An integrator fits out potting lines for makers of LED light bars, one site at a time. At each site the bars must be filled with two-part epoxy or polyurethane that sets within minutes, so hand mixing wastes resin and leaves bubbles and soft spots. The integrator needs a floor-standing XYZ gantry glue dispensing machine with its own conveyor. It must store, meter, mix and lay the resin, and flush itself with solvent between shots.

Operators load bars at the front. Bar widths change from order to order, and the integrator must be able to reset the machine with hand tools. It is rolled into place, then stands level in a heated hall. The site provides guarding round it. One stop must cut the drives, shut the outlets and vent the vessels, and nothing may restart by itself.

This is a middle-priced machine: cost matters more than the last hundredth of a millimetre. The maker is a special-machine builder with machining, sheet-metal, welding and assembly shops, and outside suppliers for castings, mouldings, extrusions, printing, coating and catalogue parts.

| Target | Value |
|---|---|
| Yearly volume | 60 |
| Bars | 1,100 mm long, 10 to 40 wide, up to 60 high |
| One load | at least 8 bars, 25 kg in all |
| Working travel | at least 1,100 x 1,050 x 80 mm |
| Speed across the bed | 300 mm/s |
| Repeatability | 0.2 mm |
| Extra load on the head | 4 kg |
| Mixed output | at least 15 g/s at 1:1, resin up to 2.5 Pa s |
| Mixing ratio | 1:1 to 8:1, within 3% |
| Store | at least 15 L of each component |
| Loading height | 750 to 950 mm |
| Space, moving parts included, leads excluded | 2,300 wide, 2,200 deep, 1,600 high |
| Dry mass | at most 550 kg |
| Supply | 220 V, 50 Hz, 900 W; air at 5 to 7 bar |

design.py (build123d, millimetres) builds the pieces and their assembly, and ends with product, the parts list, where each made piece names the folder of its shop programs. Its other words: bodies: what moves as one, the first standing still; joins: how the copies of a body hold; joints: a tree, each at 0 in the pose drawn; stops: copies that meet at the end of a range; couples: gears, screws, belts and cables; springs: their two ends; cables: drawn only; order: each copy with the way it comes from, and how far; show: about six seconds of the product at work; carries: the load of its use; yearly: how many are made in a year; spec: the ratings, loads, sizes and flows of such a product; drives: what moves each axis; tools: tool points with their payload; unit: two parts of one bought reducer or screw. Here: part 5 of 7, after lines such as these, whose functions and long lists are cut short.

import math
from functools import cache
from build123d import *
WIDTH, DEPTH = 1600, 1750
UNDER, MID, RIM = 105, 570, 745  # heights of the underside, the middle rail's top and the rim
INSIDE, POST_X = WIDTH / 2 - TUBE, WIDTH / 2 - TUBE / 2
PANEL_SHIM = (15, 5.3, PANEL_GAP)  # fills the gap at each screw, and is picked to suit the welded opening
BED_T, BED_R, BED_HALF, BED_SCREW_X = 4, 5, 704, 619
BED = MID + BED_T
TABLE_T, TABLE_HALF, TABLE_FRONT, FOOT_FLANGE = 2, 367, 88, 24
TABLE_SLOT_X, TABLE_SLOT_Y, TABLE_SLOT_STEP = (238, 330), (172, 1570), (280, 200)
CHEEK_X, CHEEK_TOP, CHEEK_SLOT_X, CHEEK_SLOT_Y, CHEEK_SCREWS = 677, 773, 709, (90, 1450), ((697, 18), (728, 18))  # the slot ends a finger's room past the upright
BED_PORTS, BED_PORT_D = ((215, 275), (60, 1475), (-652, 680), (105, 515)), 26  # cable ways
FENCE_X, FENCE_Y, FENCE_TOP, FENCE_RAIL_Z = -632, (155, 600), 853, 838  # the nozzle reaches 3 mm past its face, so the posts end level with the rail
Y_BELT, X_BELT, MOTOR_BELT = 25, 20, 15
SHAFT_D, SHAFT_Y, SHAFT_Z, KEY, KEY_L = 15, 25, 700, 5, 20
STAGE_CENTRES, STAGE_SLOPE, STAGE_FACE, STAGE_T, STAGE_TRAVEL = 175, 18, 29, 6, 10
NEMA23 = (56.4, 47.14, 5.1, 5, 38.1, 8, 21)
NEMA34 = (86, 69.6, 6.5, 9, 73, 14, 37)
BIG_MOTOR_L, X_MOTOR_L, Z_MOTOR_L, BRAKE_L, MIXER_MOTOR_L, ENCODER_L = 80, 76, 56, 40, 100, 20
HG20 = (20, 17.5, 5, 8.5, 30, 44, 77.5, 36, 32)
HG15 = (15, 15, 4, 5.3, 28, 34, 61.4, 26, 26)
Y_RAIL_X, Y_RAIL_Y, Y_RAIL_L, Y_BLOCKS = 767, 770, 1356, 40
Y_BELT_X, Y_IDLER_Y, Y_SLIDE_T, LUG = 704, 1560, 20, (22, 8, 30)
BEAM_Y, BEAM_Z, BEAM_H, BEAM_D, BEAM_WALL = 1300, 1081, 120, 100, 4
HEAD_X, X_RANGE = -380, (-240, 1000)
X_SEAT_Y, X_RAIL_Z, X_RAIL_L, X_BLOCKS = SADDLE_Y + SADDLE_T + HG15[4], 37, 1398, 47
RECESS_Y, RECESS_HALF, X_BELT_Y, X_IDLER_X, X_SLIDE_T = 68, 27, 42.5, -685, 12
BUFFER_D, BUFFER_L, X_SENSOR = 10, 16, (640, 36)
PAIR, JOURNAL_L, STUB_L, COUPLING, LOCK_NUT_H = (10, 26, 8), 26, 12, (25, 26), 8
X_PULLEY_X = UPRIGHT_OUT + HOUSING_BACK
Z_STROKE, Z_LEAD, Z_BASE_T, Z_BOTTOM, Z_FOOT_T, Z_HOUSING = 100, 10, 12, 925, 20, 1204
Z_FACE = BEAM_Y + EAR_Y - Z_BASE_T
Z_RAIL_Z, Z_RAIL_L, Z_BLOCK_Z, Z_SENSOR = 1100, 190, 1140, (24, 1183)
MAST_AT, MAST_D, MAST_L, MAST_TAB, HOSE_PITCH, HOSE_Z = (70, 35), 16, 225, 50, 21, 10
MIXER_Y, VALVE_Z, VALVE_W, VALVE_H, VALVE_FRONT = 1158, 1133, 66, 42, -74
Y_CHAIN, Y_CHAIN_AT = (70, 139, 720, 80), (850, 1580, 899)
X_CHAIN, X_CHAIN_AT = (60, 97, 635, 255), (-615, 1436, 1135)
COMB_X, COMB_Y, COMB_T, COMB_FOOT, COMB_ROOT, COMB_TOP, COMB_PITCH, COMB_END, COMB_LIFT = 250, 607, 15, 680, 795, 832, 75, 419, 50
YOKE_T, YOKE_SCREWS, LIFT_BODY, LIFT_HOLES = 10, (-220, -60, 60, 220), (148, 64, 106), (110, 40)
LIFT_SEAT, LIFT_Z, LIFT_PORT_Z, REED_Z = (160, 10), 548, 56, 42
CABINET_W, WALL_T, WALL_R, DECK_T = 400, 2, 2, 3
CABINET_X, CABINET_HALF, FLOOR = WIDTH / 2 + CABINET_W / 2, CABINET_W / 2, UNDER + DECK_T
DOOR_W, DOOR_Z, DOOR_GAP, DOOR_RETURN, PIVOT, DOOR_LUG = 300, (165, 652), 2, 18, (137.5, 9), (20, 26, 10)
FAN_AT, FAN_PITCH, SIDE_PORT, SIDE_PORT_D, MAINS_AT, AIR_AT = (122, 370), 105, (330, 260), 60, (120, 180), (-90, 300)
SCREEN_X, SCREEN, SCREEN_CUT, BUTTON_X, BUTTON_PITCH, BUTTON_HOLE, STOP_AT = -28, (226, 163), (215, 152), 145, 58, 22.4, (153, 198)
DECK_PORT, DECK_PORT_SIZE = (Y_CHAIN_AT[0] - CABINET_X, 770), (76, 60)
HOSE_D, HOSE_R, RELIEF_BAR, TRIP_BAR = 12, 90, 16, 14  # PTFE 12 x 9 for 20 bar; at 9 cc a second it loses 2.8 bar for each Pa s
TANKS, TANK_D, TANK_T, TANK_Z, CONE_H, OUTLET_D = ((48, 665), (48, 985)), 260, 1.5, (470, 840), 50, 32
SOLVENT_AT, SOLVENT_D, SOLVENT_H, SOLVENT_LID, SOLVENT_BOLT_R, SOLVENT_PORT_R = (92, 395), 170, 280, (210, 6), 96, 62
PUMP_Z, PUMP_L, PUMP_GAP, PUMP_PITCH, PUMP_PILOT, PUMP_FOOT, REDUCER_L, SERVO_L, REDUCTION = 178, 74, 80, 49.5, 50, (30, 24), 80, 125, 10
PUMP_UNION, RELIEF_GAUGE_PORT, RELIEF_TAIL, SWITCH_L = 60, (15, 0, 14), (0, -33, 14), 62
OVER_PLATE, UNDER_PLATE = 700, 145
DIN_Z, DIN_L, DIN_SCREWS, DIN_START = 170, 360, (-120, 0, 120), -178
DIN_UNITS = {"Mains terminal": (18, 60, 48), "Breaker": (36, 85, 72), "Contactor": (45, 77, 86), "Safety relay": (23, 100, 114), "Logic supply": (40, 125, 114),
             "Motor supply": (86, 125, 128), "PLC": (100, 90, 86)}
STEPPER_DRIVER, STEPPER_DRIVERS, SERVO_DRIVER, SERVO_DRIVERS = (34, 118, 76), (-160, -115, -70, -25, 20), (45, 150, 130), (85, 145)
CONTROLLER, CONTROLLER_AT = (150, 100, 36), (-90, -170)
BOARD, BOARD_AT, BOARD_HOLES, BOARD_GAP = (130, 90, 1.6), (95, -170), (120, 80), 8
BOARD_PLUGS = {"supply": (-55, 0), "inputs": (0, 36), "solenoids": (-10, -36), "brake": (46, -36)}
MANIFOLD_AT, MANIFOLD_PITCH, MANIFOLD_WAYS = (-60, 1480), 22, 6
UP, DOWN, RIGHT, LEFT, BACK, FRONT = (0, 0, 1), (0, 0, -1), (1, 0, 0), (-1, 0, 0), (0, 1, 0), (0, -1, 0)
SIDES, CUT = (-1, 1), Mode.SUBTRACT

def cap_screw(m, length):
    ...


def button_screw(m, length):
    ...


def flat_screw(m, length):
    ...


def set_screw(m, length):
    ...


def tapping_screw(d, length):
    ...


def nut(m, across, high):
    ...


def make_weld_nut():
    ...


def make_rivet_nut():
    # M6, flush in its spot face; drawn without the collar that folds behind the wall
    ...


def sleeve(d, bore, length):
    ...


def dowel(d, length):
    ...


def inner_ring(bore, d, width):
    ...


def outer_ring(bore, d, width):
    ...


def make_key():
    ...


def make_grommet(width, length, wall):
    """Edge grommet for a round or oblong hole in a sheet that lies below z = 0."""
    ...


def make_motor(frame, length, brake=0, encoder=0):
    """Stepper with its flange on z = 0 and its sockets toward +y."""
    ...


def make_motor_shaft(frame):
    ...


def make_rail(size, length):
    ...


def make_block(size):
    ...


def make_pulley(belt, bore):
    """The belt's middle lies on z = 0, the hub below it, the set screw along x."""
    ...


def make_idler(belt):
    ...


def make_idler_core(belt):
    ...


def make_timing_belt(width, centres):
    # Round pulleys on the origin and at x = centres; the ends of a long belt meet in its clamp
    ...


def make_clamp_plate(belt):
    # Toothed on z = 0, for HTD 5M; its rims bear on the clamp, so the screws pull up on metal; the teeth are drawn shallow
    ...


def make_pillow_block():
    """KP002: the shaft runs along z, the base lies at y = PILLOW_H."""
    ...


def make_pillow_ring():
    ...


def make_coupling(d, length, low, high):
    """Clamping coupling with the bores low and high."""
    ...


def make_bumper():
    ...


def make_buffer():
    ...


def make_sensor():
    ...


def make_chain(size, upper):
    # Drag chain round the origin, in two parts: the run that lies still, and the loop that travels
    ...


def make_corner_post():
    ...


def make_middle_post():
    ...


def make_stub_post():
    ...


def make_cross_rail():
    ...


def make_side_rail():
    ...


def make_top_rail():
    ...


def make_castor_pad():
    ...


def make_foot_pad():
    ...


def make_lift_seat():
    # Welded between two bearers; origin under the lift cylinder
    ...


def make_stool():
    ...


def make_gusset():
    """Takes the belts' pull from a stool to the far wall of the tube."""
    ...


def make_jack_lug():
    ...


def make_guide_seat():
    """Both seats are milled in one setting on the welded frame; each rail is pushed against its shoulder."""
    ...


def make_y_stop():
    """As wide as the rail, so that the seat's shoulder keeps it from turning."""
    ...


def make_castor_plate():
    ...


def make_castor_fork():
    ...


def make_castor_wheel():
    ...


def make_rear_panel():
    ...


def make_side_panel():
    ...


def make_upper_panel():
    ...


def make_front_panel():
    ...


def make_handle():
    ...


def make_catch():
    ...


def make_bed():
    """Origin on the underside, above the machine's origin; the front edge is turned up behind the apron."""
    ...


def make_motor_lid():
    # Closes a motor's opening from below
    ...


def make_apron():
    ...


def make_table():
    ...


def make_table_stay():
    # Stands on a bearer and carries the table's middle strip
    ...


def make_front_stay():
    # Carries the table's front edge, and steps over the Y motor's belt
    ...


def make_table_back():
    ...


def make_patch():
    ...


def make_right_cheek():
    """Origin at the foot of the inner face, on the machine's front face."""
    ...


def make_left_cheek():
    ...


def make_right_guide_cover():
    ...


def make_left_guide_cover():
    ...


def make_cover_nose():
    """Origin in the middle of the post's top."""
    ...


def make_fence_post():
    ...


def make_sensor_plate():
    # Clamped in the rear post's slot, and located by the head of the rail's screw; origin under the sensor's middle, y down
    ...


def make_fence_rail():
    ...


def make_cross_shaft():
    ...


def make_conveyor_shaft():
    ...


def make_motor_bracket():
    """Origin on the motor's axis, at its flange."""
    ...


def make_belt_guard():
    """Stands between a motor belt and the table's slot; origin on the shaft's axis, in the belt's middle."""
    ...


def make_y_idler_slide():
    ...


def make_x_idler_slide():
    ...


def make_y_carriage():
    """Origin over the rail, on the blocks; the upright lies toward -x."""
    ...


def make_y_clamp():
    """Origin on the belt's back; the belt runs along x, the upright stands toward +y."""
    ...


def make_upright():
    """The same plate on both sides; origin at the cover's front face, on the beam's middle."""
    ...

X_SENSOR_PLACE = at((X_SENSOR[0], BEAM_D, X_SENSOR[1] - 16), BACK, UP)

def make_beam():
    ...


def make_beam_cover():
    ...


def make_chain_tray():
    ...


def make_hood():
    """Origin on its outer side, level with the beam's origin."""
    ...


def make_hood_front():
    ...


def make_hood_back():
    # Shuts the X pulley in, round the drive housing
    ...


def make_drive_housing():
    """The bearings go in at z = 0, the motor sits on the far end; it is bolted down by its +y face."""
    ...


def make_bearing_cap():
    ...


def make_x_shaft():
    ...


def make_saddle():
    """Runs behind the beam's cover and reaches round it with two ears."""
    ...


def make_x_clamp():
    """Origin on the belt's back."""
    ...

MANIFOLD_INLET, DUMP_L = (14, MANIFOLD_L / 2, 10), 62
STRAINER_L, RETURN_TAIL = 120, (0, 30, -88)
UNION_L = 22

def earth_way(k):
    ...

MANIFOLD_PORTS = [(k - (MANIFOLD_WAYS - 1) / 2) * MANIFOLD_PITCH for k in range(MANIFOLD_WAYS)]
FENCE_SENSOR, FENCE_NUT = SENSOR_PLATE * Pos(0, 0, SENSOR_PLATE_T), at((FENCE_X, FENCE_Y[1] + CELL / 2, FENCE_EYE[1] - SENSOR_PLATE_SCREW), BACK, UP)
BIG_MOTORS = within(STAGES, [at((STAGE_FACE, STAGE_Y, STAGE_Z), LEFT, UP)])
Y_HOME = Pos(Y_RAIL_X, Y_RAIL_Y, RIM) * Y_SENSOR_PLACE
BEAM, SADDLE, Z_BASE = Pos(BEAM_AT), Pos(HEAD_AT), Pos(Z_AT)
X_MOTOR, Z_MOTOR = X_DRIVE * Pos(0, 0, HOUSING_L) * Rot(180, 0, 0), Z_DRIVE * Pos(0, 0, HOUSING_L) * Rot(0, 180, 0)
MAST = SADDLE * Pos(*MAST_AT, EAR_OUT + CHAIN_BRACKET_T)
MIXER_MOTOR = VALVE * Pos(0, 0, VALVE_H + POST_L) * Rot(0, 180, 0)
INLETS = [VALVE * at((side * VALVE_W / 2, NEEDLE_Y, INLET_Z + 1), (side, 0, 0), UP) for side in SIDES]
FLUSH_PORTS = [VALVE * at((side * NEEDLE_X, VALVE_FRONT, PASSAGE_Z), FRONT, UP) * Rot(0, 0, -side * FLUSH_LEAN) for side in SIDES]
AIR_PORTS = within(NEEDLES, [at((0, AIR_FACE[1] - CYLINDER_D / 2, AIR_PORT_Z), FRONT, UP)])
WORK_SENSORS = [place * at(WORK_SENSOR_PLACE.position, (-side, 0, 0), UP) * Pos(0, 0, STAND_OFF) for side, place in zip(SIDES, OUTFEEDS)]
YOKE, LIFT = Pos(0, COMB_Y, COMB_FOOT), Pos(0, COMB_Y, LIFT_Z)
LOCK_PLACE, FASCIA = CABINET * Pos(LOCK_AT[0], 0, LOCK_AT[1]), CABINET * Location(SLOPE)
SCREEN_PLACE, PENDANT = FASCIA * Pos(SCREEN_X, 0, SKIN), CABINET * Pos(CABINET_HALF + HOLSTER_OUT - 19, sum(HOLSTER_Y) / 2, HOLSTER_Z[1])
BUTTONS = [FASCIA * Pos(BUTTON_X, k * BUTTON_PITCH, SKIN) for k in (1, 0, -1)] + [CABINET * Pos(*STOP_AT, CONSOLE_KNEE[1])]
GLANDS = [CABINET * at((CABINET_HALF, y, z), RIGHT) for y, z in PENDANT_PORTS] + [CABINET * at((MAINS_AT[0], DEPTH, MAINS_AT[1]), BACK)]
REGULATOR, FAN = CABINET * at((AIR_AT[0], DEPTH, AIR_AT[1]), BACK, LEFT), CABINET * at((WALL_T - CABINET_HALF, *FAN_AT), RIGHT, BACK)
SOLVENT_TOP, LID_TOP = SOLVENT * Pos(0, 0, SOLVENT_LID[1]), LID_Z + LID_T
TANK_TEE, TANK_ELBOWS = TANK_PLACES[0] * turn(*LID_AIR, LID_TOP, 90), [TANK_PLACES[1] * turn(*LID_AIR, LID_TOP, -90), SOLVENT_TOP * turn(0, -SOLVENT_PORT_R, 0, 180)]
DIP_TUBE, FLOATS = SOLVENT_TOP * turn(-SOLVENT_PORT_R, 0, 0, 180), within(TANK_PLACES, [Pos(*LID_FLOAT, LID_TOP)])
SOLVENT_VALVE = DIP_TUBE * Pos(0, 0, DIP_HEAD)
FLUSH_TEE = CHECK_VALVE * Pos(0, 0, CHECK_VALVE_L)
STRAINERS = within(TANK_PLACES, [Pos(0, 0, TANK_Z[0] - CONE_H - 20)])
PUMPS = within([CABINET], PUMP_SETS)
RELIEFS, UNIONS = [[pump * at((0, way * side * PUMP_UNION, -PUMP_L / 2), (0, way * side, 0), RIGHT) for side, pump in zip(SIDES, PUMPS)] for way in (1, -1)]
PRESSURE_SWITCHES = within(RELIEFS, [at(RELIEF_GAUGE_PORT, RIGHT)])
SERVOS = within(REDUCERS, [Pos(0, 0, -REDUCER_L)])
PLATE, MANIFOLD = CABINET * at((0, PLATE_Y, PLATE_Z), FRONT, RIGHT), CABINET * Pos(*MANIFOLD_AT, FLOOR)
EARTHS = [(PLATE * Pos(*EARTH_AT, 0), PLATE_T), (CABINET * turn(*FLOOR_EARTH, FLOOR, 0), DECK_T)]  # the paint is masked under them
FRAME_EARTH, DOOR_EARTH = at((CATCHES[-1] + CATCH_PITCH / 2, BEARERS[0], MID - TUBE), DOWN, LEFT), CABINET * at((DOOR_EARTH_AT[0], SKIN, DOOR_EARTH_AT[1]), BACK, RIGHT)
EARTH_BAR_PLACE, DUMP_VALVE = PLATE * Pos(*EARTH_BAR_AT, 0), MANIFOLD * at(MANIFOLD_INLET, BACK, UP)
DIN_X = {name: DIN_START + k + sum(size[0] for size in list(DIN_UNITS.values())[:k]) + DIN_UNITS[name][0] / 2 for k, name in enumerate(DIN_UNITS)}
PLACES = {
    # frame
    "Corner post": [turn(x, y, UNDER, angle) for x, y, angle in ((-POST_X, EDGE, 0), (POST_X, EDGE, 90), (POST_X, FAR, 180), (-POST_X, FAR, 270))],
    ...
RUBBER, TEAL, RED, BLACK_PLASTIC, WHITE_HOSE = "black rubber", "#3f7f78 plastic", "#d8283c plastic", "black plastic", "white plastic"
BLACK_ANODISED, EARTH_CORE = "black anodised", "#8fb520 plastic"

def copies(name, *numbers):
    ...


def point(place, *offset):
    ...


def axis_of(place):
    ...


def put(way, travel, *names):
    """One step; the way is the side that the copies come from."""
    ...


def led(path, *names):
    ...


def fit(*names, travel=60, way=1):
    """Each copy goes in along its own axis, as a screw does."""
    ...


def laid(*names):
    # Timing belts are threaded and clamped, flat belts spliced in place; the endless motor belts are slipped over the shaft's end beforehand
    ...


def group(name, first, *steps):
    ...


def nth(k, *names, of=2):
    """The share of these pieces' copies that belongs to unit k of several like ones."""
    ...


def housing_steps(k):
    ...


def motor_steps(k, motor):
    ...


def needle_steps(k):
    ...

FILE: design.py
def bridge_steps():
    return [
        *group("beam", ["Beam"], put(FRONT, 60, "X rail"), fit("X rail screw"), put(LEFT, 450, "X block"),
               put(FRONT, 80, "X idler slide"), fit("X lock screw"), put(FRONT, 80, "X idler", "X idler core"),
               fit("X idler screw", "Home switch-2", *nth(2, "Home switch screw", of=3))),
        *put(UP, 200, "@beam"), *fit("Beam dowel", "Beam bolt", "X jack screw"), *fit(*copies("Buffer", 1, 2), travel=12),
        *housing_steps(1), *group("X drive", ["@housing 1"], put(FRONT, 80, "X shaft"), motor_steps(1, "X motor"), put(FRONT, 50, "X pulley"), fit("X set screw")),
        *put(RIGHT, 150, "@X drive"), *fit(*nth(1, "Housing screw"), travel=90), *laid("X belt"),
        *put(FRONT, 80, "X clamp"), *led([(0, 0, -4), (0, -80, 0)], "X clamp plate"), *fit("X plate screw", travel=18), *put(FRONT, 80, "Saddle"),
        *fit("X block screw", "X clamp screw"),
        *put(FRONT, 60, "Beam cover"), *fit("Beam cover screw"), *put(BACK, 100, "Chain tray"), *fit("Tray screw"),
        *housing_steps(2),
        *group("Z drive", ["Ball screw", "Ball nut"], put(UP, 250, "Nut bracket"), fit("Ball nut screw", *copies("Buffer", 3, 4)), put(UP, 80, "@housing 2"),
               motor_steps(2, "Z motor"),
               group("Z foot", ["Z foot"], put(UP, 30, "Foot outer ring", "Foot inner ring")), put(DOWN, 40, "@Z foot")),
        *group("Z axis", ["Z base"], put(FRONT, 40, "Z rail"), fit("Z rail screw"), put(UP, 200, "Z block"), fit("Home switch-3", *nth(3, "Home switch screw", of=3)),
               put(FRONT, 100, "@Z drive"), fit(*nth(2, "Housing screw"), "Z block screw", "Z foot screw", travel=90), put(FRONT, 120, "Left Z cover"),
               put(FRONT, 120, "Right Z cover"), fit("Z cover screw")),
        *put(FRONT, 150, "@Z axis"), *fit("Z base screw"),
        # The mixer's bearings are pressed onto the shaft by their inner rings, then into the body by a sleeve on their outer rings
        *group("mixer spindle", ["Mixer shaft"], *[put(DOWN, 60, *nth(k, "Mixer outer ring", "Mixer inner ring")) for k in (2, 1)]),
        *group("valve", ["Valve body"], fit("Plug"), put(DOWN, 30, "Lip seal"), put(UP, 90, "@mixer spindle"), fit("Coupling-3", "Motor post", travel=90),
               put(UP, 30, "Motor plate"), put(UP, 50, "Mixer motor", "Mixer motor shaft"), fit(*nth(3, "Motor screw", of=3), travel=120), needle_steps(1), needle_steps(2),
               put(BACK, 40, "Head plate"), fit("Valve screw")),
        *put(FRONT, 150, "@valve"), *fit("Head screw", travel=80), *put(DOWN, 40, "Mixing element"), *put(DOWN, 200, "Mixing tube"), *put(DOWN, 210, "Mixer nut"),
        *put(UP, 300, "X chain run", "X chain loop"), *group("mast", ["Chain bracket"], fit("Mast", "Mast screw", "Hose clamp", "Hose clamp screw")),
        *put(RIGHT, 200, "@mast"),
        *fit("Chain bracket screw"), *fit(*copies("Chain screw", 5, 6), *copies("Chain nut", 5, 6), "Chain end screw")]


def tank_steps(k):
    tank, lid = f"tank {k}", f"lid {k}"
    return [*group(tank, nth(k, "Tank shell"), put(DOWN, 60, *nth(k, "Tank cone")), put(DOWN, 40, *nth(k, "Tank outlet")), put(UP, 150, *nth(k, "Tank ring")),
                   put(UP, 40, *nth(k, "Tank flange")),
                   put(DOWN, 40, *nth(k, "Strainer"))), *put(UP, 500, "@" + tank),
            *fit(*nth(k, "Tank screw"), travel=150), *put(UP, 60, *nth(k, "Gasket")),
            *group(lid, nth(k, "Tank lid"), put(UP, 40, *nth(k, "Long neck")), put(DOWN, 40, *nth(k, "Float switch"))), *put(UP, 350, "@" + lid),
            *fit(*nth(k, "Eye bolt"), ("Tank tee-1", "Tank elbow-1")[k - 1], f"Safety valve-{k}")]


def hopper_steps(k):
    return [*fit(f"Fill valve-{k}"), *group(f"hopper {k}", [f"Hopper-{k}"], put(DOWN, 40, f"Short neck-{k}")), *put(UP, 60, f"@hopper {k}")]


def pump_steps(k):
    name, way = f"pump set {k}", Vector(axis_of(PUMPS[k - 1]))
    return [*group(f"gear motor {k}", [f"Pump bracket-{2 * k}"], put(way, 60, *nth(k, "Reducer", "Reducer output", "Reducer input")),
                   fit(*nth(2 * k, "Pump screw", of=4)),
                   put(way, 60, *nth(k, "Servo", "Servo shaft")), fit(*nth(k, "Servo screw"), travel=140)),
            *group(name, [f"Pump bracket-{2 * k - 1}"], put(-way, 60, *nth(k, "Pump", "Pump shaft")), fit(*nth(2 * k - 1, "Pump screw", of=4), *nth(k, "Hose union")),
                   put(way, 60, *nth(k, "Pump coupling")), put(way, 60, f"@gear motor {k}")),
            *led([(0, 0, 150), (0, -way.Y * 40, 0), (400, 0, 0)], "@" + name), *fit(*nth(k, "Pump foot screw", "Pump foot nut"), travel=16),
            *group(f"relief {k}", nth(k, "Relief valve"), fit(*nth(k, "Pressure switch"))), *put(RIGHT, 150, f"@relief {k}")]


def cabinet_steps():
    return [
        *group("console", ["Console"], put(LEFT, 40, "Console side-1"), put(RIGHT, 40, "Console side-2")),
        *group("cabinet", ["Cabinet floor"], put(UP, 40, "Foot boss"), put(UP, 60, "Outer wall"), put(UP, 700, "Inner wall"), put(UP, 700, "Bulkhead"), put(BACK, 60, "Door lug"),
               put(UP, 60, "Deck"), put(UP, 60, "@console"),
               *[group(f"foot {k}", [f"Foot-{k}"], put(UP, 70, f"Foot nut-{k}")) + put(DOWN, 60, f"@foot {k}") for k in range(1, 5)],
               put(BACK, 30, "Plate seal"), fit("Side grommet", "Deck grommet", "Cable entry", "Gland", "Regulator", *copies("Gland nut", 3, 4), travel=40),
               led([(-100, 0, 0), (0, -300, 0)], *copies("Gland nut", 1, 2)),
               led([(100, 0, 0), (0, -200, 0)], "Fan"), fit("Fan screw"),
               *[led([(0, 0, 200), (-60, 0, 0), (0, -400, 0)], copy) for copy in ("Earth terminal-2", "Earth screw-2")], fit("Earth nut-2"),
               group("controls", ["Electrical plate"], led([(0, 60, 0)], "Plate nut"), fit("Mounting rail", "Mounting rail screw"),
                     *[put(RIGHT, 400, name) for name in DIN_UNITS], fit("Stepper driver", "Servo driver", "Controller", "Unit screw", travel=150),
                     fit("Board spacer", "Board", "Board screw", "Earth terminal-1", "Earth screw-1", "Earth nut-1", "Earth bar", "Earth bar screw")),
               led([(0, 260, 0), (500, 0, 0)], "@controls"), fit("Plate screw"), group("air valves", ["Manifold"], fit("Dump valve")),
               led([(0, 0, 120), (0, -400, 0), (400, 0, 0)], "@air valves"),
               led([(0, 0, 120), (0, -400, 0), (400, 0, 0)], "Manifold screw"), fit("Manifold nut"), pump_steps(1), pump_steps(2)),
        *put(RIGHT, 300, "@cabinet"), *led([(100, 0, 0), (0, 0, 60), (0, -300, 0)], *nth(1, "Cabinet bolt")),
        *led([(30, 0, 0), (0, 0, 60), (0, -300, 0), (500, 0, 0)], *nth(2, "Cabinet bolt")), *tank_steps(1), *tank_steps(2),
        *group("solvent tank", ["Solvent shell"], put(DOWN, 30, "Solvent bottom"), put(UP, 30, "Solvent lid"), put(UP, 30, "Short neck-4"),
               fit("Dip tube", "Tank elbow-2", "Safety valve-3", travel=300), fit("Solvent valve", "Check valve", "Flush tee", travel=30)),
        *put(UP, 20, "Solvent gasket"), *put(UP, 400, "@solvent tank"), *fit("Solvent screw"), *hopper_steps(2), *hopper_steps(1), *hopper_steps(3),
        *group("door", ["Door"], fit("Earth stud", "Earth terminal-4", "Earth nut-3"), put(FRONT, 40, "Lock")), *put(FRONT, 60, "@door"), *led([(0, 50, 0), (100, 0, 0), (0, 0, 700)], "Latch"),
        *led([(0, 0, 14), (0, 60, 0), (0, 0, 900)], *copies("Door pin", 1, 3)), *led([(0, 0, -14), (0, 60, 0), (0, 0, 400)], "Door pin-2"),
        *group("fascia", ["Fascia"], *[put(axis_of(FASCIA), 70, *unit)
                                       for unit in (("Screen", "Screen foil", "Screen glass"), *[(n, n + " cap") for n in ("Selector", "Halt button", "Start button")])]),
        *put(axis_of(FASCIA), 90, "@fascia"), *fit("Fascia screw"), *put(UP, 70, "Emergency stop", "Emergency stop cap"),
        *put(RIGHT, 40, "Holster"), *fit("Holster screw"), *put(UP, 150, "Pendant", "Pendant window")]


def closing_steps():
    return [
        *group("hood", ["Hood"], put(BACK, 200, "Hood back"), put(FRONT, 30, "Hood front")), *put(RIGHT, 165, "@hood"), *fit("Hood screw"),
        *put(BACK, 950, "Y chain run", "Y chain loop"), *fit(*copies("Chain screw", 1, 2, 3, 4), *copies("Chain nut", 3, 4)),
        *led([(0, 0, -100), (0, -50, 0), (500, 0, 0)], *copies("Chain nut", 1, 2)), *put(RIGHT, 40, "Hatch"), *fit("Hatch screw"),
        *put(UP, 100, "Left guide cover", "Right guide cover"), *fit("Guide cover screw"), *put(FRONT, 60, "Front panel"), *put(FRONT, 40, "Handle"), *fit("Handle screw")]


ROLLER_NAMES, NOSE_NAMES = [[f"{side} {name} roller" for side in ("left", "right") for name in names] for names in (("outer", "inner", "front"), ("low", "knee", "brow"))]
DOOR_SWING = round(2 * math.degrees(math.atan2(DOOR_W / 2 - PIVOT[0], PIVOT[1])), 1)
PORT_X, PORT_Y = CABINET_X + DECK_PORT[0], DECK_PORT[1]
UNDER_BED, HOSE_LAYER, WIRE_LAYER, GLUE_LANES = SIDE_PORT[1], 5, -5, (-20, -7.5)


def on(body, *points):
    return [(body, Vector(*p[:3]), *p[3:]) for p in points]


def cable(d, finish, *stretches):
    """Runs straight from point to point and rounds each corner by four diameters, or by a point's fourth number."""
    points = [p for stretch in stretches for p in stretch]
    runs = [b[1] - a[1] for a, b in zip(points, points[1:])]
    through = [(points[0][0], points[0][1], runs[0])]
    straight = [True] + [a.normalized().dot(b.normalized()) > 0.9999 for a, b in zip(runs, runs[1:])] + [True]
    for k, (body, corner, *reach) in enumerate(points[1:-1]):
        before, after = runs[k], runs[k + 1]
        if straight[k + 1]:
            through.append((body, corner, after))
            continue
        cut = min(reach[0] if reach else 4 * d, before.length * (0.95 if straight[k] else 0.5), after.length * (0.95 if straight[k + 2] else 0.5))
        a, b = before.normalized(), after.normalized()
        crown = [(body, corner + (b - a).normalized() * cut * math.tan(math.acos(a.dot(b)) / 4), a + b)] if cut > 50 else []
        through += [(body, corner - a * cut, a), *crown, (body, corner + b * cut, b)]
    through.append((points[-1][0], points[-1][1], runs[-1]))
    through = [p for p, following in zip(through, through[1:] + [None]) if not following or (following[1] - p[1]).length > 0.3]
    return {"d": d, "finish": finish, "through": [[body, [round(v, 1) for v in spot], [round(v, 3) + 0 for v in way.normalized()]] for body, spot, way in through]}


def y_chain(lane, layer):
    """From the lower run's mouth round the loop to the hood."""
    (x, y, z), radius = Y_CHAIN_AT, Y_CHAIN[1] - layer
    return on("base", (x - lane, y - Y_CHAIN[2], z - radius)) + on("bridge", (x - lane, y + radius, z - radius, radius), (x - lane, y + radius, z + radius, radius))


def through_deck(lane, layer, low, radius=24):
    x, y = PORT_X - lane, PORT_Y - 2 * layer - (radius - 24) / 2
    return on("base", (x, y, low), (x, y, Y_CHAIN_AT[2] - Y_CHAIN[1] + layer, radius))


def x_chain(lane, layer):
    """Side by side round the hood's corner, along the tray and round the loop to the carriage."""
    (x, y, z), radius = X_CHAIN_AT, X_CHAIN[1] + layer
    return (on("bridge", (PORT_X - lane, y + lane, z - radius, HOSE_R + GLUE_LANES[1] - lane), (x + X_CHAIN[2], y + lane, z - radius))
            + on("carriage", (x - radius, y + lane, z - radius, radius), (x - radius, y + lane, z + radius, radius), (x + X_CHAIN[3], y + lane, z + radius)))


def to_head(lane, layer, low, radius=24):
    return through_deck(lane, layer, low, radius) + y_chain(lane, layer) + x_chain(lane, layer)


def terminal(name, row, k=0):
    """On a unit of the mounting rail; row 1 is the upper."""
    width, height, depth = DIN_UNITS[name]
    return point(PLATE, DIN_X[name] + k * 12, DIN_Z + row * (height / 2 - 8), depth - 20)


def plug(size, spot, row, dx=0, dy=0):
    return point(PLATE, spot[0] + dx, spot[1] + row * size[1] / 4 + dy, size[2] + 10)


def out(spot, y):
    """From a terminal toward the door."""
    return on("base", spot, (spot[0], y, spot[2]))


def link(d, a, b, y):
    return cable(d, RUBBER, out(a, y), out(b, y)[::-1])


def over_plate(spot, y, x):
    return out(spot, y) + on("base", (x, y, OVER_PLATE))


def under_plate(spot, y, x):
    return out(spot, y) + on("base", (x, y, UNDER_PLATE))


def through_side(x, dy, dz, low=UNDER_PLATE):
    return on("base", (x, SIDE_PORT[0] + dy, low), (x, SIDE_PORT[0] + dy, UNDER_BED + dz), (INSIDE - 10, SIDE_PORT[0] + dy, UNDER_BED + dz))


def through_bed(port, dx, dy, dz, high):
    x, y = BED_PORTS[port][0] + dx, BED_PORTS[port][1] + dy
    return on("base", (x, y, UNDER_BED + dz), (x, y, high))


def socket_of(body, motor, size, length, lead=35):
    return on(body, point(motor, 0, size[0] / 2 + 8 + lead, 7.5 - length), point(motor, 0, size[0] / 2 + 8, 7.5 - length))


def sensor_lead(body, place, lead=12):
    return on(body, point(place, -15.5 - lead, 0, 10), point(place, -15.5, 0, 10))

def wiring():
    steppers, servos = [[(size, (x, 0)) for x in xs] for size, xs in ((STEPPER_DRIVER, STEPPER_DRIVERS), (SERVO_DRIVER, SERVO_DRIVERS))]
    motor_out, controller = lambda k: plug(*steppers[k], -1, 0, -10), lambda k, row: plug(CONTROLLER, CONTROLLER_AT, row, 14 * k - 56)
    plc, board = lambda k, row: terminal("PLC", row, k - 2.5), lambda name: point(PLATE * Pos(BOARD_AT), *BOARD_PLUGS[name], BOARD_GAP + BOARD[2] + 8)
    mains, chain_end = point(GLANDS[2]), X_CHAIN_AT[2] + X_CHAIN[1] + WIRE_LAYER
    (plate_earth, _), (floor_earth, _) = EARTHS
    earth, encoder_in = lambda k, y: out(point(EARTH_BAR_PLACE, *earth_way(k)), y)[::-1], lambda k: plug(*steppers[k], 1, 0, -10)
    lane_y, hood_z = lambda lane: X_CHAIN_AT[1] + lane, X_CHAIN_AT[2] - X_CHAIN[1] - WIRE_LAYER
    return [
        cable(8, RUBBER, on("base", (mains[0], DEPTH + 130, 4), (mains[0], DEPTH + 70, 4), (mains[0], DEPTH + 70, mains[2]), (mains[0], DEPTH - 60, mains[2]),
                            (1172, DEPTH - 160, UNDER_PLATE)),
              under_plate(terminal("Mains terminal", -1), 64, 1172)[::-1]),
        link(5, terminal("Mains terminal", 1, 0.4), terminal("Breaker", -1, -0.5), 160),
        # earth cores, one to a terminal: the cord's, plate, cabinet, frame, door, both supplies and both servo drivers
        cable(3, EARTH_CORE, out(terminal("Mains terminal", 1, -0.4), 52), earth(8, 52)),
        cable(3, EARTH_CORE, on("base", point(plate_earth, 0, -18, 2.5), point(plate_earth, 0, -34, 2.5), point(plate_earth, 0, -34, 52)), earth(7, 210)),
        cable(3, EARTH_CORE, on("base", point(floor_earth, 0, -18, 2.5), point(floor_earth, 0, -40, 2.5), point(floor_earth, 0, -40, 120)), earth(6, 185)),
        cable(3, EARTH_CORE, on("base", point(FRAME_EARTH, 0, -18, 2.5), point(FRAME_EARTH, 0, -50, 2.5), (point(FRAME_EARTH)[0], SIDE_PORT[0] - 8, UNDER_BED + 2)),
              through_side(894, -8, 2)[::-1], on("base", (894, 176, UNDER_PLATE)), earth(0, 176)),
        cable(3, EARTH_CORE, on("door", point(DOOR_EARTH, 0, -18, 3.3), point(DOOR_EARTH, 0, -50, 3.3), point(DOOR_EARTH, 10, -60, 24)),
              on("base", point(DOOR_EARTH, 40, 20, 60), point(DOOR_EARTH, 0, -20, 100)), earth(5, 120)),
        *[cable(3, EARTH_CORE, out(spot, y), earth(k + 1, y)) for k, (spot, y) in enumerate((
            (terminal("Logic supply", -1, 1.3), 60), (terminal("Motor supply", -1, 3), 54), *[(plug(*unit, -1, 9), 98) for unit in servos]))],
        # reset from the start button; the relay's signal contact to PLC and controller
        cable(4, RUBBER, out(terminal("Safety relay", 1, -0.6), 100), on("base", (point(BUTTONS[2])[0] - 30, 100, RIM - 30), point(BUTTONS[2], -6, 0, -66), point(BUTTONS[2], -6, 0, -48))),
        link(3, terminal("Safety relay", 1, 0.6), plc(-0.5, 1), 126), link(3, terminal("Safety relay", -1, 0.6), controller(9, 1), 90),
        cable(4, RUBBER, under_plate(terminal("Safety relay", -1, -0.6), 48, 1166), on("base", (1166, point(DUMP_VALVE, 0, 0, 24)[1], UNDER_PLATE), point(DUMP_VALVE, 45, 60, 24),
                                                                                       point(DUMP_VALVE, 45, 11, 24))),
        *[cable(4, RUBBER, under_plate(plc(2.5 + k, -1), 42, 1146 + 6 * k), on("base", (1146 + 6 * k, point(place)[1] - 60, UNDER_PLATE), (1146 + 6 * k, point(place)[1] - 60, PUMP_Z + 115),
                                                                             point(place, 0, 0, SWITCH_L + 38), point(place, 0, 0, SWITCH_L))) for k, place in enumerate(PRESSURE_SWITCHES)],
        cable(4, RUBBER, over_plate(board("solenoids"), 70, PORT_X + 33), on("base", (PORT_X + 33, PORT_Y + 14, OVER_PLATE), (PORT_X + 33, PORT_Y + 14, RIM + 50),
                                                                            (PORT_X + 48, PORT_Y - 260, RIM + 56), point(SOLVENT_VALVE, 0, -85, 39), point(SOLVENT_VALVE, 0, -30, 39))),
        *[cable(2.5, RUBBER, under_plate(plc(4.5 + k, -1), 36, 887 + 3 * k), through_side(887 + 3 * k, 3 * k, -7), through_bed(3, 6, 3 * k - 1.5, -7, LIFT_Z + z + 20),
                on("base", point(LIFT, 53, -LIFT_BODY[1] / 2 - 3, z + 20), point(LIFT, 53, -LIFT_BODY[1] / 2 - 3, z + 11))) for k, z in enumerate((REED_Z, REED_Z + COMB_LIFT))],
        # encoders of the conveyor, Y and X motors
        *[cable(5, RUBBER, under_plate(encoder_in(k), 160, x), through_side(x, dy, dz), through_bed(1 - k, *hole, dz, BED + 30),
                socket_of("base", BIG_MOTORS[1 - k], NEMA34, BIG_MOTOR_L + ENCODER_L, 22)) for k, (x, dy, dz, hole) in enumerate(((839, 13, -4, (2, 6)), (852, -19, 0, (4, 0))))],
        cable(5, RUBBER, over_plate(encoder_in(2), 108, PORT_X - 26), through_deck(26, WIRE_LAYER, OVER_PLATE), y_chain(26, WIRE_LAYER),
              on("bridge", (PORT_X - 26, lane_y(34), hood_z), (PORT_X + 14, lane_y(40), BEAM_Z - 6)), socket_of("bridge", X_MOTOR, NEMA23, X_MOTOR_L + ENCODER_L, 42)),
        link(5, terminal("Breaker", 1, 0.5), terminal("Contactor", 1, -1), 150), link(5, terminal("Breaker", 1, -0.5), terminal("Logic supply", 1, 0.5), 120),
        link(5, terminal("Contactor", 1, 1), terminal("Motor supply", 1, -2), 108), link(3, terminal("Safety relay", 1), terminal("Contactor", 1), 134),
        *[link(5, terminal("Contactor", -1, k), plug(*unit, 1, 0, 14), 96 - 7 * k) for k, unit in enumerate(servos)],
        *[link(4, terminal("Motor supply", -1, k - 2), plug(*unit, 1, 0, 10), 112) for k, unit in enumerate(steppers)],
        *[link(4, controller(k, 1), plug(*unit, -1, 0, 12), 140 if k < 5 else 104) for k, unit in enumerate(steppers + servos)],
        *[link(3, terminal("Logic supply", -1, 0.5), spot, 78) for spot in (terminal("Safety relay", -1), plc(0, -1), controller(7, 1))],
        link(3, terminal("Safety relay", -1), board("supply"), 66),
        link(5, plc(1, -1), board("inputs"), 72), link(4, plc(2, -1), controller(8, 1), 84),
        cable(3, RUBBER, out(terminal("Logic supply", -1, -0.5), 140), on("base", point(FAN, 0, 100, 14), point(FAN, 0, 60, 14))),
        cable(6, RUBBER, under_plate(motor_out(0), 150, 846), through_side(846, 12, 12), through_bed(1, 4, 0, 12, BED + 40),
              socket_of("base", BIG_MOTORS[1], NEMA34, BIG_MOTOR_L)),
        cable(6, RUBBER, under_plate(motor_out(1), 150, 858), through_side(858, -12, 12), through_bed(0, -5, 0, 12, BED + 40),
              socket_of("base", BIG_MOTORS[0], NEMA34, BIG_MOTOR_L)),
        cable(6, RUBBER, over_plate(motor_out(2), 100, PORT_X - 18), through_deck(18, WIRE_LAYER, OVER_PLATE), y_chain(18, WIRE_LAYER),
              on("bridge", (PORT_X - 18, lane_y(-8), hood_z), (PORT_X + 12, lane_y(4), BEAM_Z - 6)), socket_of("bridge", X_MOTOR, NEMA23, X_MOTOR_L, 42)),
        cable(7, RUBBER, over_plate(motor_out(3), 100, PORT_X + 18), to_head(-18, WIRE_LAYER, OVER_PLATE),
              on("carriage", (HEAD_X + 55, lane_y(-18), chain_end), (HEAD_X + 40, lane_y(-70), chain_end + 60)),
              socket_of("carriage", Z_MOTOR, NEMA23, Z_MOTOR_L, 45)),
        link(3, board("brake"), motor_out(3), 100),  # the brake's cores join the Z motor's cable
        cable(6, WHITE_HOSE, over_plate(motor_out(4), 92, PORT_X + 8), to_head(-8, WIRE_LAYER, OVER_PLATE),
              on("carriage", (HEAD_X + 65, lane_y(-8), chain_end), (HEAD_X + 20, BEAM_Y + 20, 1390, 60), (HEAD_X, MIXER_Y + 90, 1425, 40)),
              on("head", (HEAD_X - 10, MIXER_Y + 44, 1410, 30), point(MIXER_MOTOR, 0, NEMA23[0] / 2 + 12, -MIXER_MOTOR_L - 6),
                 point(MIXER_MOTOR, 0, NEMA23[0] / 2 + 5, 2 - MIXER_MOTOR_L))),
        cable(3, RUBBER, over_plate(controller(0, -1), 56, PORT_X), to_head(0, WIRE_LAYER, OVER_PLATE),
              on("carriage", (HEAD_X + 60, lane_y(0), chain_end), (HEAD_X + 58, Z_FACE - 12, chain_end - 20), (HEAD_X + 58, Z_FACE - 12, Z_HOUSING - 45.5),
                 (HEAD_X + Z_SENSOR[0], Z_FACE - 12, Z_HOUSING - 45.5, 5), (HEAD_X + Z_SENSOR[0], Z_FACE - 12, Z_SENSOR[1] - 15.5))),
        cable(3, RUBBER, over_plate(controller(1, -1), 50, PORT_X - 8), through_deck(8, WIRE_LAYER, OVER_PLATE), y_chain(8, WIRE_LAYER), x_chain(8, WIRE_LAYER)[:1],
              on("bridge", (X_SENSOR[0] + 30, lane_y(8), hood_z)), sensor_lead("bridge", BEAM * X_SENSOR_PLACE, 25)),
        cable(3, RUBBER, under_plate(controller(2, -1), 190, 866), through_side(866, 20, 0), on("base", (INSIDE - 18, 1640, UNDER_BED), (INSIDE - 18, 1640, RIM + 16)),
              sensor_lead("base", Y_HOME, 60)),
        cable(3, WHITE_HOSE, under_plate(plc(3, -1), 66, 872), through_side(872, 0, 18), through_bed(2, 0, 0, 18, BED + 30),
              on("base", (FENCE_X - 10, FENCE_Y[1] + 22, BED + 50), (FENCE_X - 18, FENCE_Y[1] + 22, CHEEK_TOP + 30)), sensor_lead("base", FENCE_SENSOR, 12)),
        *[cable(3, RUBBER, under_plate(plc(4 + k, -1), 60, 878 + 5 * k), through_side(878 + 5 * k, 6 * k, 0), through_bed(1, -5, 5 * side, 0, BED + 14),
                on("base", (side * 285, BED_PORTS[1][1] - 10, BED + 14), (side * 285, TABLE_SLOT_Y[1] - 20, RIM + 10)), sensor_lead("base", place, 14)) for k,
                (side, place) in enumerate(zip(SIDES, WORK_SENSORS))],
        *[cable(d, RUBBER, under_plate(plug(*unit, row, 0, -14), 112 - d, 1110 + 20 * k + 8 * row),
                on("base", (1110 + 20 * k + 8 * row, point(servo, 0, 0, z)[1], UNDER_PLATE), (1110 + 20 * k + 8 * row, point(servo, 0, 0, z)[1], PUMP_Z + 85),
                   point(servo, 85, 0, z), point(servo, 42, 0, z)))
          for k, (unit, servo) in enumerate(zip(servos, SERVOS)) for d, row, z in ((7, -1, -29), (6, 1, 15 - SERVO_L))],
        cable(6, RUBBER, under_plate(board("solenoids"), 200, 1160), on("base", (1160, MANIFOLD_AT[1], UNDER_PLATE), point(MANIFOLD, 120, 0, 34),
            point(MANIFOLD, 62, 0, 34))),
        *[cable(3, RUBBER, over_plate(plc(k, 1), 120, PORT_X + 28), on("base", (PORT_X + 28, PORT_Y + 5 * k, OVER_PLATE), (PORT_X + 28, PORT_Y + 5 * k, RIM + 14),
            (PORT_X + 62, PORT_Y + 30 + 5 * k, RIM + 14), (PORT_X + 62, PORT_Y + 30 + 5 * k, LID_TOP + 35),
                                                                      (PORT_X + 58, point(place)[1], LID_TOP + 35), point(place, 0, 0, 35), point(place, 0, 0, 6))) for k,
                                                                      place in enumerate(FLOATS)],
        cable(6, RUBBER, out(plc(2, 1), 125), on("base", (SCREEN_X + CABINET_X, 125, RIM), point(SCREEN_PLACE, 0, 0, -60), point(SCREEN_PLACE, 0, 0, -30))),
        *[cable(4, RUBBER, out(end, 150), on("base", (point(place)[0] - 8 * k, 150, RIM - 20), point(place, 0, 0, -66), point(place, 0, 0, -48)))
          for k, (place, end) in enumerate(zip(BUTTONS, (plc(5, 1), plc(4, 1), plc(3, 1))))],
        cable(4, RUBBER, out(terminal("Safety relay", 1), 112), on("base", (DIN_X["Safety relay"] + CABINET_X, 112, OVER_PLATE - 20),
            (*point(BUTTONS[3])[:2], OVER_PLATE - 10), point(BUTTONS[3], 0, 0, -48))),
        *[cable(8, RUBBER, on("base", point(PENDANT, *foot, -108), (*point(PENDANT, *foot, 0)[:2], point(gland)[2] - 70, 45),
                              (CABINET_X + CABINET_HALF + 62, point(gland)[1] + 25, point(gland)[2] - 45), point(gland, 0, 0, 50), point(gland, 0, 0, -24),
                                   (CABINET_X + CABINET_HALF - 24, 44 + 50 * k, point(gland)[2] - 60)),
                out(controller(7 + k, -1), 44 + 50 * k)[::-1]) for k, (foot, gland) in enumerate(zip(((-6, -25), (7, 10)), GLANDS))],
    ]


def piping():
    valve = lambda way, side: on("base", point(MANIFOLD, 9 * side, MANIFOLD_PORTS[way], 62), point(MANIFOLD, 9 * side, MANIFOLD_PORTS[way], 150 + 12 * way + 5 * side))
    level = lambda way, side: FLOOR + 150 + 12 * way + 5 * side

    def looped(lane, port, mouth):
        """Out of the chain, over the motors and down into a fitting of the valve."""
        x, y, z = point(port, mouth[0], 0, mouth[1])
        above = point(port, mouth[0] + 50, 0, mouth[1])
        return (on("carriage", (HEAD_X + 115, X_CHAIN_AT[1] + lane, X_CHAIN_AT[2] + X_CHAIN[1] + HOSE_LAYER, HOSE_R),
                   (HEAD_X + 135, BEAM_Y + 30 + lane, 1425 + lane / 2, 110))
                + on("head", (HEAD_X + 40 + (x - HEAD_X) / 2, y - 5 + (x - HEAD_X) / 3, 1360, 110), (*above, 60), (x, y, z)))

    def clamped(lane, port, side):
        """The needles' air tubes go through the block on the mast, and bow forward with slack for the Z stroke."""
        (x, y, z), hole = point(port, 16, 0, 10), lambda dy: point(MAST, side * HOSE_PITCH / 2, dy, MAST_L + HOSE_Z)
        return (on("carriage", (HEAD_X + 115, X_CHAIN_AT[1] + lane, X_CHAIN_AT[2] + X_CHAIN[1] + HOSE_LAYER, 70), (*hole(75), 48), hole(0), (*hole(-70), 40))
                + on("head", (hole(0)[0] - 10, y - 35, 1350, 90), (x, y, z + 70, 60), (x, y, z)))

    def supply(way, side, lane):
        return valve(way, side) + on("base", (PORT_X - lane, MANIFOLD_AT[1] - 200, level(way, side))) + to_head(lane, HOSE_LAYER, level(way, side))

    def blanket(way, side, k):
        """Up through the deck, beside the chain."""
        x, y = PORT_X + 30, PORT_Y - 4 - 8 * k
        return valve(way, side) + on("base", (x, MANIFOLD_AT[1] - 180, level(way, side)), (x, y, level(way, side)), (x, y, RIM + 14, 12))

    solvent_z, tee = point(SOLVENT_TOP, 0, 0, 10)[2], point(TANK_TEE, -60, 0, 10)
    return [
        *[cable(17, "#d9dde0 plastic", on("base", point(strainer, 0, 0, -STRAINER_L), point(pump, 64, 0, -PUMP_L / 2))) for strainer, pump in zip(STRAINERS, PUMPS)],
        *[cable(HOSE_D, WHITE_HOSE, on("base", point(union, 0, 0, UNION_L), (PORT_X - lane, y, PUMP_Z, HOSE_R), (PORT_X - lane, y, PUMP_Z + 2 * HOSE_R, HOSE_R)),
                to_head(lane, HOSE_LAYER, 560, HOSE_R), looped(lane, inlet, (26, 16)))
          for lane, union, (_, y), inlet in zip(GLUE_LANES, UNIONS, TANKS, INLETS)],
        *[cable(10, "#d9dde0 plastic", on("base", point(relief, *RELIEF_TAIL), point(relief, 0, -85, RELIEF_TAIL[2]), (*point(relief, 0, -85, RELIEF_TAIL[2])[:2], point(strainer, *RETURN_TAIL)[2]),
                                          point(strainer, 0, 85, RETURN_TAIL[2]), point(strainer, *RETURN_TAIL))) for relief, strainer in zip(RELIEFS, STRAINERS)],
        # solvent, then purge air, go from one distributor to both sides of the valve
        *[cable(6, WHITE_HOSE, on("base", point(FLUSH_TEE, *mouth, 10), point(FLUSH_TEE, *bend, 10), (PORT_X - lane, *point(FLUSH_TEE, *bend, 10)[1:]),
                                  (PORT_X - lane, PORT_Y - 100, Y_CHAIN_AT[2] - Y_CHAIN[1] + HOSE_LAYER + 8)),
                y_chain(lane, HOSE_LAYER), x_chain(lane, HOSE_LAYER), looped(lane, port, (16, 10)))
          for lane, port, mouth, bend in zip((2, 8.5), FLUSH_PORTS, ((16, 0), (0, -16)), ((50, 0), (0, -42)))],
        cable(6, WHITE_HOSE, blanket(2, -1, 2), on("base", (PORT_X + 42, PORT_Y - 60, RIM + 14), (PORT_X + 42, point(FLUSH_TEE, -42, 0, 10)[1], RIM + 14), point(FLUSH_TEE, -42, 0, 10),
                                                   point(FLUSH_TEE, -16, 0, 10))),
        *[cable(4, WHITE_HOSE, supply(k, -1, lane), clamped(lane, port, SIDES[k])) for k, (lane, port) in enumerate(zip((14.5, 20), AIR_PORTS))],
        cable(6, WHITE_HOSE, blanket(4, -1, 1), on("base", (PORT_X + 52, PORT_Y - 50, RIM + 14), (PORT_X + 52, SOLVENT_AT[1] - SOLVENT_PORT_R, solvent_z),
                                                   point(TANK_ELBOWS[1], 16, 0, 10))),
        cable(6, WHITE_HOSE, blanket(3, 1, 0), on("base", (PORT_X + 56, PORT_Y - 4, RIM + 14), (PORT_X + 48, PORT_Y - 30, tee[2]), (PORT_X + 100, *tee[1:]), tee,
            point(TANK_TEE, -16, 0, 10))),
        cable(6, WHITE_HOSE, on("base", point(TANK_TEE, 16, 0, 10), point(TANK_ELBOWS[0], 16, 0, 10))),
        *[cable(6, WHITE_HOSE, valve(5, side), through_side(906 + 4 * side, 9 * side, -14, level(5, side)), through_bed(3, -2, 4 * side, -14, LIFT_Z + LIFT_PORT_Z),
                on("base", point(LIFT, 20 * side, BED_PORTS[3][1] - COMB_Y + 4 * side, LIFT_PORT_Z), point(LIFT, 20 * side, -LIFT_BODY[1] / 2 - 14, LIFT_PORT_Z))) for side in SIDES],
        cable(8, "#2a6fd0 plastic", on("base", point(REGULATOR, 0, 0, -WALL_T - 12), point(REGULATOR, 0, 0, -70), point(DUMP_VALVE, 0, 0, DUMP_L + 40),
                                       point(DUMP_VALVE, 0, 0, DUMP_L))),
    ]


if __name__ == "__main__":
    assembly = Compound(children=[
        *[place * make_corner_post() for place in PLACES["Corner post"]],  # Corner post
        *[place * make_middle_post() for place in PLACES["Middle post"]],  # Middle post
        *[place * make_stub_post() for place in PLACES["Stub post"]],  # Stub post
        *[place * make_cross_rail() for place in PLACES["Cross rail"]],  # Cross rail
        *[place * make_side_rail() for place in PLACES["Side rail"]],  # Side rail
        *[place * make_top_rail() for place in PLACES["Top rail"]],  # Top rail
        *[place * make_castor_pad() for place in PLACES["Castor pad"]],  # Castor pad
        *[place * make_foot_pad() for place in PLACES["Foot pad"]],  # Foot pad
        *[place * make_lift_seat() for place in PLACES["Lift seat"]],  # Lift seat
        *[place * make_stool() for place in PLACES["Stool"]],  # Stool
        *[place * make_gusset() for place in PLACES["Gusset"]],  # Gusset
        *[place * make_jack_lug() for place in PLACES["Jack lug"]],  # Jack lug
        *[place * make_guide_seat() for place in PLACES["Guide seat"]],  # Guide seat
        *[place * make_rivet_nut() for place in PLACES["Rivet nut"]],  # Rivet nut
        *[place * make_castor_plate() for place in PLACES["Castor plate"]],  # Castor plate
        *[place * make_castor_fork() for place in PLACES["Castor fork"]],  # Castor fork
        *[place * make_castor_wheel() for place in PLACES["Castor wheel"]],  # Castor wheel
        *[place * button_screw(8, 12) for place in PLACES["Castor screw"]],  # Castor screw
        *[place * make_front_panel() for place in PLACES["Front panel"]],  # Front panel
        *[place * make_rear_panel() for place in PLACES["Rear panel"]],  # Rear panel
        *[place * make_side_panel() for place in PLACES["Side panel"]],  # Side panel
        *[place * make_upper_panel() for place in PLACES["Upper panel"]],  # Upper panel
        *[place * button_screw(5, 8) for place in PLACES["Panel screw"]],  # Panel screw
        *[place * sleeve(*PANEL_SHIM) for place in PLACES["Panel shim"]],  # Panel shim
        *[place * make_handle() for place in PLACES["Handle"]],  # Handle
        *[place * button_screw(3, 5) for place in PLACES["Handle screw"]],  # Handle screw
        *[place * make_catch() for place in PLACES["Catch"]],  # Catch
        *[place * button_screw(5, 8) for place in PLACES["Catch screw"]],  # Catch screw
        *[place * make_cover_nose() for place in PLACES["Cover nose"]],  # Cover nose
        *[place * tapping_screw(3.5, 13) for place in PLACES["Nose screw"]],  # Nose screw
        *[place * make_left_guide_cover() for place in PLACES["Left guide cover"]],  # Left guide cover
        *[place * make_right_guide_cover() for place in PLACES["Right guide cover"]],  # Right guide cover
        *[place * tapping_screw(3.5, 13) for place in PLACES["Guide cover screw"]],  # Guide cover screw
        *[place * make_bed() for place in PLACES["Bed"]],  # Bed
        *[place * button_screw(5, 8) for place in PLACES["Bed screw"]],  # Bed screw
        *[place * make_grommet(BED_PORT_D, BED_PORT_D, BED_T) for place in PLACES["Bed grommet"]],  # Bed grommet
        *[place * make_apron() for place in PLACES["Apron"]],  # Apron
        *[place * button_screw(4, 6) for place in PLACES["Apron screw"]],  # Apron screw
        *[place * make_table_stay() for place in PLACES["Table stay"]],  # Table stay
        *[place * button_screw(5, 10) for place in PLACES["Stay screw"]],  # Stay screw
        *[place * make_front_stay() for place in PLACES["Front stay"]],  # Front stay
        *[place * button_screw(4, 6) for place in PLACES["Front stay screw"]],  # Front stay screw
        *[place * make_table() for place in PLACES["Table"]],  # Table
        *[place * make_weld_nut() for place in PLACES["Table nut"]],  # Table nut
        *[place * button_screw(5, 12) for place in PLACES["Table screw"]],  # Table screw
        *[place * make_table_back() for place in PLACES["Table back"]],  # Table back
        *[place * button_screw(5, 8) for place in PLACES["Table back screw"]],  # Table back screw
        *[place * make_patch() for place in PLACES["Patch"]],  # Patch
        *[place * button_screw(3, 5) for place in PLACES["Patch screw"]],  # Patch screw
        *[place * make_left_cheek() for place in PLACES["Left cheek"]],  # Left cheek
        *[place * make_right_cheek() for place in PLACES["Right cheek"]],  # Right cheek
        *[place * make_weld_nut() for place in PLACES["Cheek nut"]],  # Cheek nut
        *[place * button_screw(5, 12) for place in PLACES["Cheek screw"]],  # Cheek screw
        *[place * sleeve(6, 3.2, CHEEK_TOP - TABLE_T - RIM) for place in PLACES["Cheek spacer"]],  # Cheek spacer
        *[place * button_screw(3, 30) for place in PLACES["Cheek top screw"]],  # Cheek top screw
        *[place * button_screw(4, 6) for place in PLACES["Wall screw"]],  # Wall screw
        *[place * make_fence_post() for place in PLACES["Fence post"]],  # Fence post
        *[place * make_fence_rail() for place in PLACES["Fence rail"]],  # Fence rail
        *[place * cap_screw(6, 16) for place in PLACES["Fence foot screw"]],  # Fence foot screw
        *[place * button_screw(6, 45) for place in PLACES["Fence rail screw"]],  # Fence rail screw
        *[place * make_sensor() for place in PLACES["Fence sensor"]],  # Fence sensor
        *[place * make_sensor_plate() for place in PLACES["Sensor plate"]],  # Sensor plate
        *[place * button_screw(5, 16) for place in PLACES["Sensor plate screw"]],  # Sensor plate screw
        *[place * cap_screw(3, 25) for place in PLACES["Fence sensor screw"]],  # Fence sensor screw
        *[place * make_cross_shaft() for place in PLACES["Cross shaft"]],  # Cross shaft
        *[place * make_conveyor_shaft() for place in PLACES["Conveyor shaft"]],  # Conveyor shaft
        *[place * make_pillow_block() for place in PLACES["Pillow block"]],  # Pillow block
        *[place * make_pillow_ring() for place in PLACES["Pillow ring"]],  # Pillow ring
        *[place * set_screw(4, 4) for place in PLACES["Ring set screw"]],  # Ring set screw
        *[place * cap_screw(6, 16) for place in PLACES["Pillow screw"]],  # Pillow screw
        *[place * make_key() for place in PLACES["Key"]],  # Key
        *[place * make_pulley(Y_BELT, SHAFT_D) for place in PLACES["Y pulley"]],  # Y pulley
        *[place * make_pulley(MOTOR_BELT, SHAFT_D) for place in PLACES["Shaft pulley"]],  # Shaft pulley
        *[place * make_pulley(MOTOR_BELT, NEMA34[5]) for place in PLACES["Motor pulley"]],  # Motor pulley
        *[place * set_screw(4, 4) for place in PLACES["Pulley set screw"]],  # Pulley set screw
        *[place * set_screw(4, 5) for place in PLACES["Motor set screw"]],  # Motor set screw
        *[place * make_motor_bracket() for place in PLACES["Motor bracket"]],  # Motor bracket
        *[place * sleeve(12, 6.4, 1.6) for place in PLACES["Bracket washer"]],  # Bracket washer
        *[place * cap_screw(6, 12) for place in PLACES["Bracket screw"]],  # Bracket screw
        *[place * make_belt_guard() for place in PLACES["Belt guard"]],  # Belt guard
        *[place * button_screw(4, 6) for place in PLACES["Belt guard screw"]],  # Belt guard screw
        *[place * make_motor_lid() for place in PLACES["Motor lid"]],  # Motor lid
        *[place * button_screw(4, 5) for place in PLACES["Motor lid screw"]],  # Motor lid screw
        *[place * make_motor(NEMA34, BIG_MOTOR_L, encoder=ENCODER_L) for place in PLACES["Big motor"]],  # Big motor
        *[place * make_motor_shaft(NEMA34) for place in PLACES["Big motor shaft"]],  # Big motor shaft
        *[place * cap_screw(6, 16) for place in PLACES["Big motor screw"]],  # Big motor screw
        *[place * make_timing_belt(MOTOR_BELT, STAGE_CENTRES) for place in PLACES["Motor belt"]],  # Motor belt
        *[place * make_y_idler_slide() for place in PLACES["Y idler slide"]],  # Y idler slide
        *[place * make_idler(Y_BELT) for place in PLACES["Y idler"]],  # Y idler
        *[place * make_idler_core(Y_BELT) for place in PLACES["Y idler core"]],  # Y idler core
        *[place * flat_screw(6, 45) for place in PLACES["Y idler screw"]],  # Y idler screw
        *[place * cap_screw(6, 25) for place in PLACES["Y lock screw"]],  # Y lock screw
        *[place * cap_screw(6, 25) for place in PLACES["Y jack screw"]],  # Y jack screw
        *[place * make_timing_belt(Y_BELT, Y_IDLER_Y - SHAFT_Y) for place in PLACES["Y belt"]],  # Y belt
        *[place * make_rail(HG20, Y_RAIL_L) for place in PLACES["Y rail"]],  # Y rail
        *[place * cap_screw(5, 16) for place in PLACES["Y rail screw"]],  # Y rail screw
        *[place * make_bumper() for place in PLACES["Bumper"]],  # Bumper
        *[place * make_y_stop() for place in PLACES["Y stop"]],  # Y stop
        *[place * cap_screw(6, 55) for place in PLACES["Bumper screw"]],  # Bumper screw
        *[place * make_sensor() for place in PLACES["Home switch"]],  # Home switch
        *[place * cap_screw(3, 25) for place in PLACES["Home switch screw"]],  # Home switch screw
        *[place * make_block(HG20) for place in PLACES["Y block"]],  # Y block
        *[place * make_y_carriage() for place in PLACES["Y carriage"]],  # Y carriage
        *[place * cap_screw(5, 16) for place in PLACES["Y block screw"]],  # Y block screw
        *[place * make_upright() for place in PLACES["Upright"]],  # Upright
        *[place * cap_screw(6, 30) for place in PLACES["Upright screw"]],  # Upright screw
        *[place * make_y_clamp() for place in PLACES["Y clamp"]],  # Y clamp
        *[place * cap_screw(5, 25) for place in PLACES["Y clamp screw"]],  # Y clamp screw
        *[place * make_clamp_plate(Y_BELT) for place in PLACES["Y clamp plate"]],  # Y clamp plate
        *[place * cap_screw(4, 16) for place in PLACES["Y plate screw"]],  # Y plate screw
        *[place * make_beam() for place in PLACES["Beam"]],  # Beam
        *[place * cap_screw(8, 35) for place in PLACES["Beam bolt"]],  # Beam bolt
        *[place * dowel(6, 30) for place in PLACES["Beam dowel"]],  # Beam dowel
        *[place * make_beam_cover() for place in PLACES["Beam cover"]],  # Beam cover
        *[place * button_screw(4, 8) for place in PLACES["Beam cover screw"]],  # Beam cover screw
        *[place * make_rail(HG15, X_RAIL_L) for place in PLACES["X rail"]],  # X rail
        *[place * cap_screw(4, 16) for place in PLACES["X rail screw"]],  # X rail screw
        *[place * make_buffer() for place in PLACES["Buffer"]],  # Buffer
        *[place * make_x_idler_slide() for place in PLACES["X idler slide"]],  # X idler slide
        *[place * make_idler(X_BELT) for place in PLACES["X idler"]],  # X idler
        *[place * make_idler_core(X_BELT) for place in PLACES["X idler core"]],  # X idler core
        *[place * flat_screw(6, 35) for place in PLACES["X idler screw"]],  # X idler screw
        *[place * cap_screw(6, 12) for place in PLACES["X lock screw"]],  # X lock screw
        *[place * cap_screw(6, 35) for place in PLACES["X jack screw"]],  # X jack screw
        *[place * make_timing_belt(X_BELT, X_PULLEY_X - X_IDLER_X) for place in PLACES["X belt"]],  # X belt
        *[place * make_drive_housing() for place in PLACES["Drive housing"]],  # Drive housing
        *[place * cap_screw(5, 65) for place in PLACES["Housing screw"]],  # Housing screw
        *[place * outer_ring(*PAIR) for place in PLACES["Pair outer ring"]],  # Pair outer ring
        *[place * inner_ring(*PAIR) for place in PLACES["Pair inner ring"]],  # Pair inner ring
        *[place * make_bearing_cap() for place in PLACES["Bearing cap"]],  # Bearing cap
        *[place * cap_screw(3, 10) for place in PLACES["Cap screw"]],  # Cap screw
        *[place * nut(10, 16, LOCK_NUT_H) for place in PLACES["Lock nut"]],  # Lock nut
        *[place * make_coupling(*COUPLING, 8, 8) for place in PLACES["Coupling"]],  # Coupling
        *[place * make_x_shaft() for place in PLACES["X shaft"]],  # X shaft
        *[place * make_pulley(X_BELT, 10) for place in PLACES["X pulley"]],  # X pulley
        *[place * set_screw(4, 8) for place in PLACES["X set screw"]],  # X set screw
        *[place * make_motor(NEMA23, X_MOTOR_L, encoder=ENCODER_L) for place in PLACES["X motor"]],  # X motor
        *[place * make_motor_shaft(NEMA23) for place in PLACES["X motor shaft"]],  # X motor shaft

        *[place * cap_screw(4, 12) for place in PLACES["Motor screw"]],  # Motor screw
        *[place * make_hood() for place in PLACES["Hood"]],  # Hood
        *[place * make_hood_front() for place in PLACES["Hood front"]],  # Hood front
        *[place * make_hood_back() for place in PLACES["Hood back"]],  # Hood back
        *[place * button_screw(4, 8) for place in PLACES["Hood screw"]],  # Hood screw
        *[place * make_chain_tray() for place in PLACES["Chain tray"]],  # Chain tray
        *[place * button_screw(4, 8) for place in PLACES["Tray screw"]],  # Tray screw
        *[place * make_chain(Y_CHAIN, False) for place in PLACES["Y chain run"]],  # Y chain run
        *[place * make_chain(Y_CHAIN, True) for place in PLACES["Y chain loop"]],  # Y chain loop
        *[place * make_chain(X_CHAIN, False) for place in PLACES["X chain run"]],  # X chain run
        *[place * make_chain(X_CHAIN, True) for place in PLACES["X chain loop"]],  # X chain loop
        *[place * button_screw(5, 12) for place in PLACES["Chain screw"]],  # Chain screw
        *[place * button_screw(5, 10) for place in PLACES["Chain end screw"]],  # Chain end screw
        *[place * nut(5, 8, 4.7) for place in PLACES["Chain nut"]],  # Chain nut
        *[place * make_block(HG15) for place in PLACES["X block"]],  # X block
        *[place * make_saddle() for place in PLACES["Saddle"]],  # Saddle
        *[place * button_screw(4, 14) for place in PLACES["X block screw"]],  # X block screw
        *[place * make_x_clamp() for place in PLACES["X clamp"]],  # X clamp
        *[place * cap_screw(4, 16) for place in PLACES["X clamp screw"]],  # X clamp screw
        *[place * make_clamp_plate(X_BELT) for place in PLACES["X clamp plate"]],  # X clamp plate
        *[place * cap_screw(4, 16) for place in PLACES["X plate screw"]],  # X plate screw
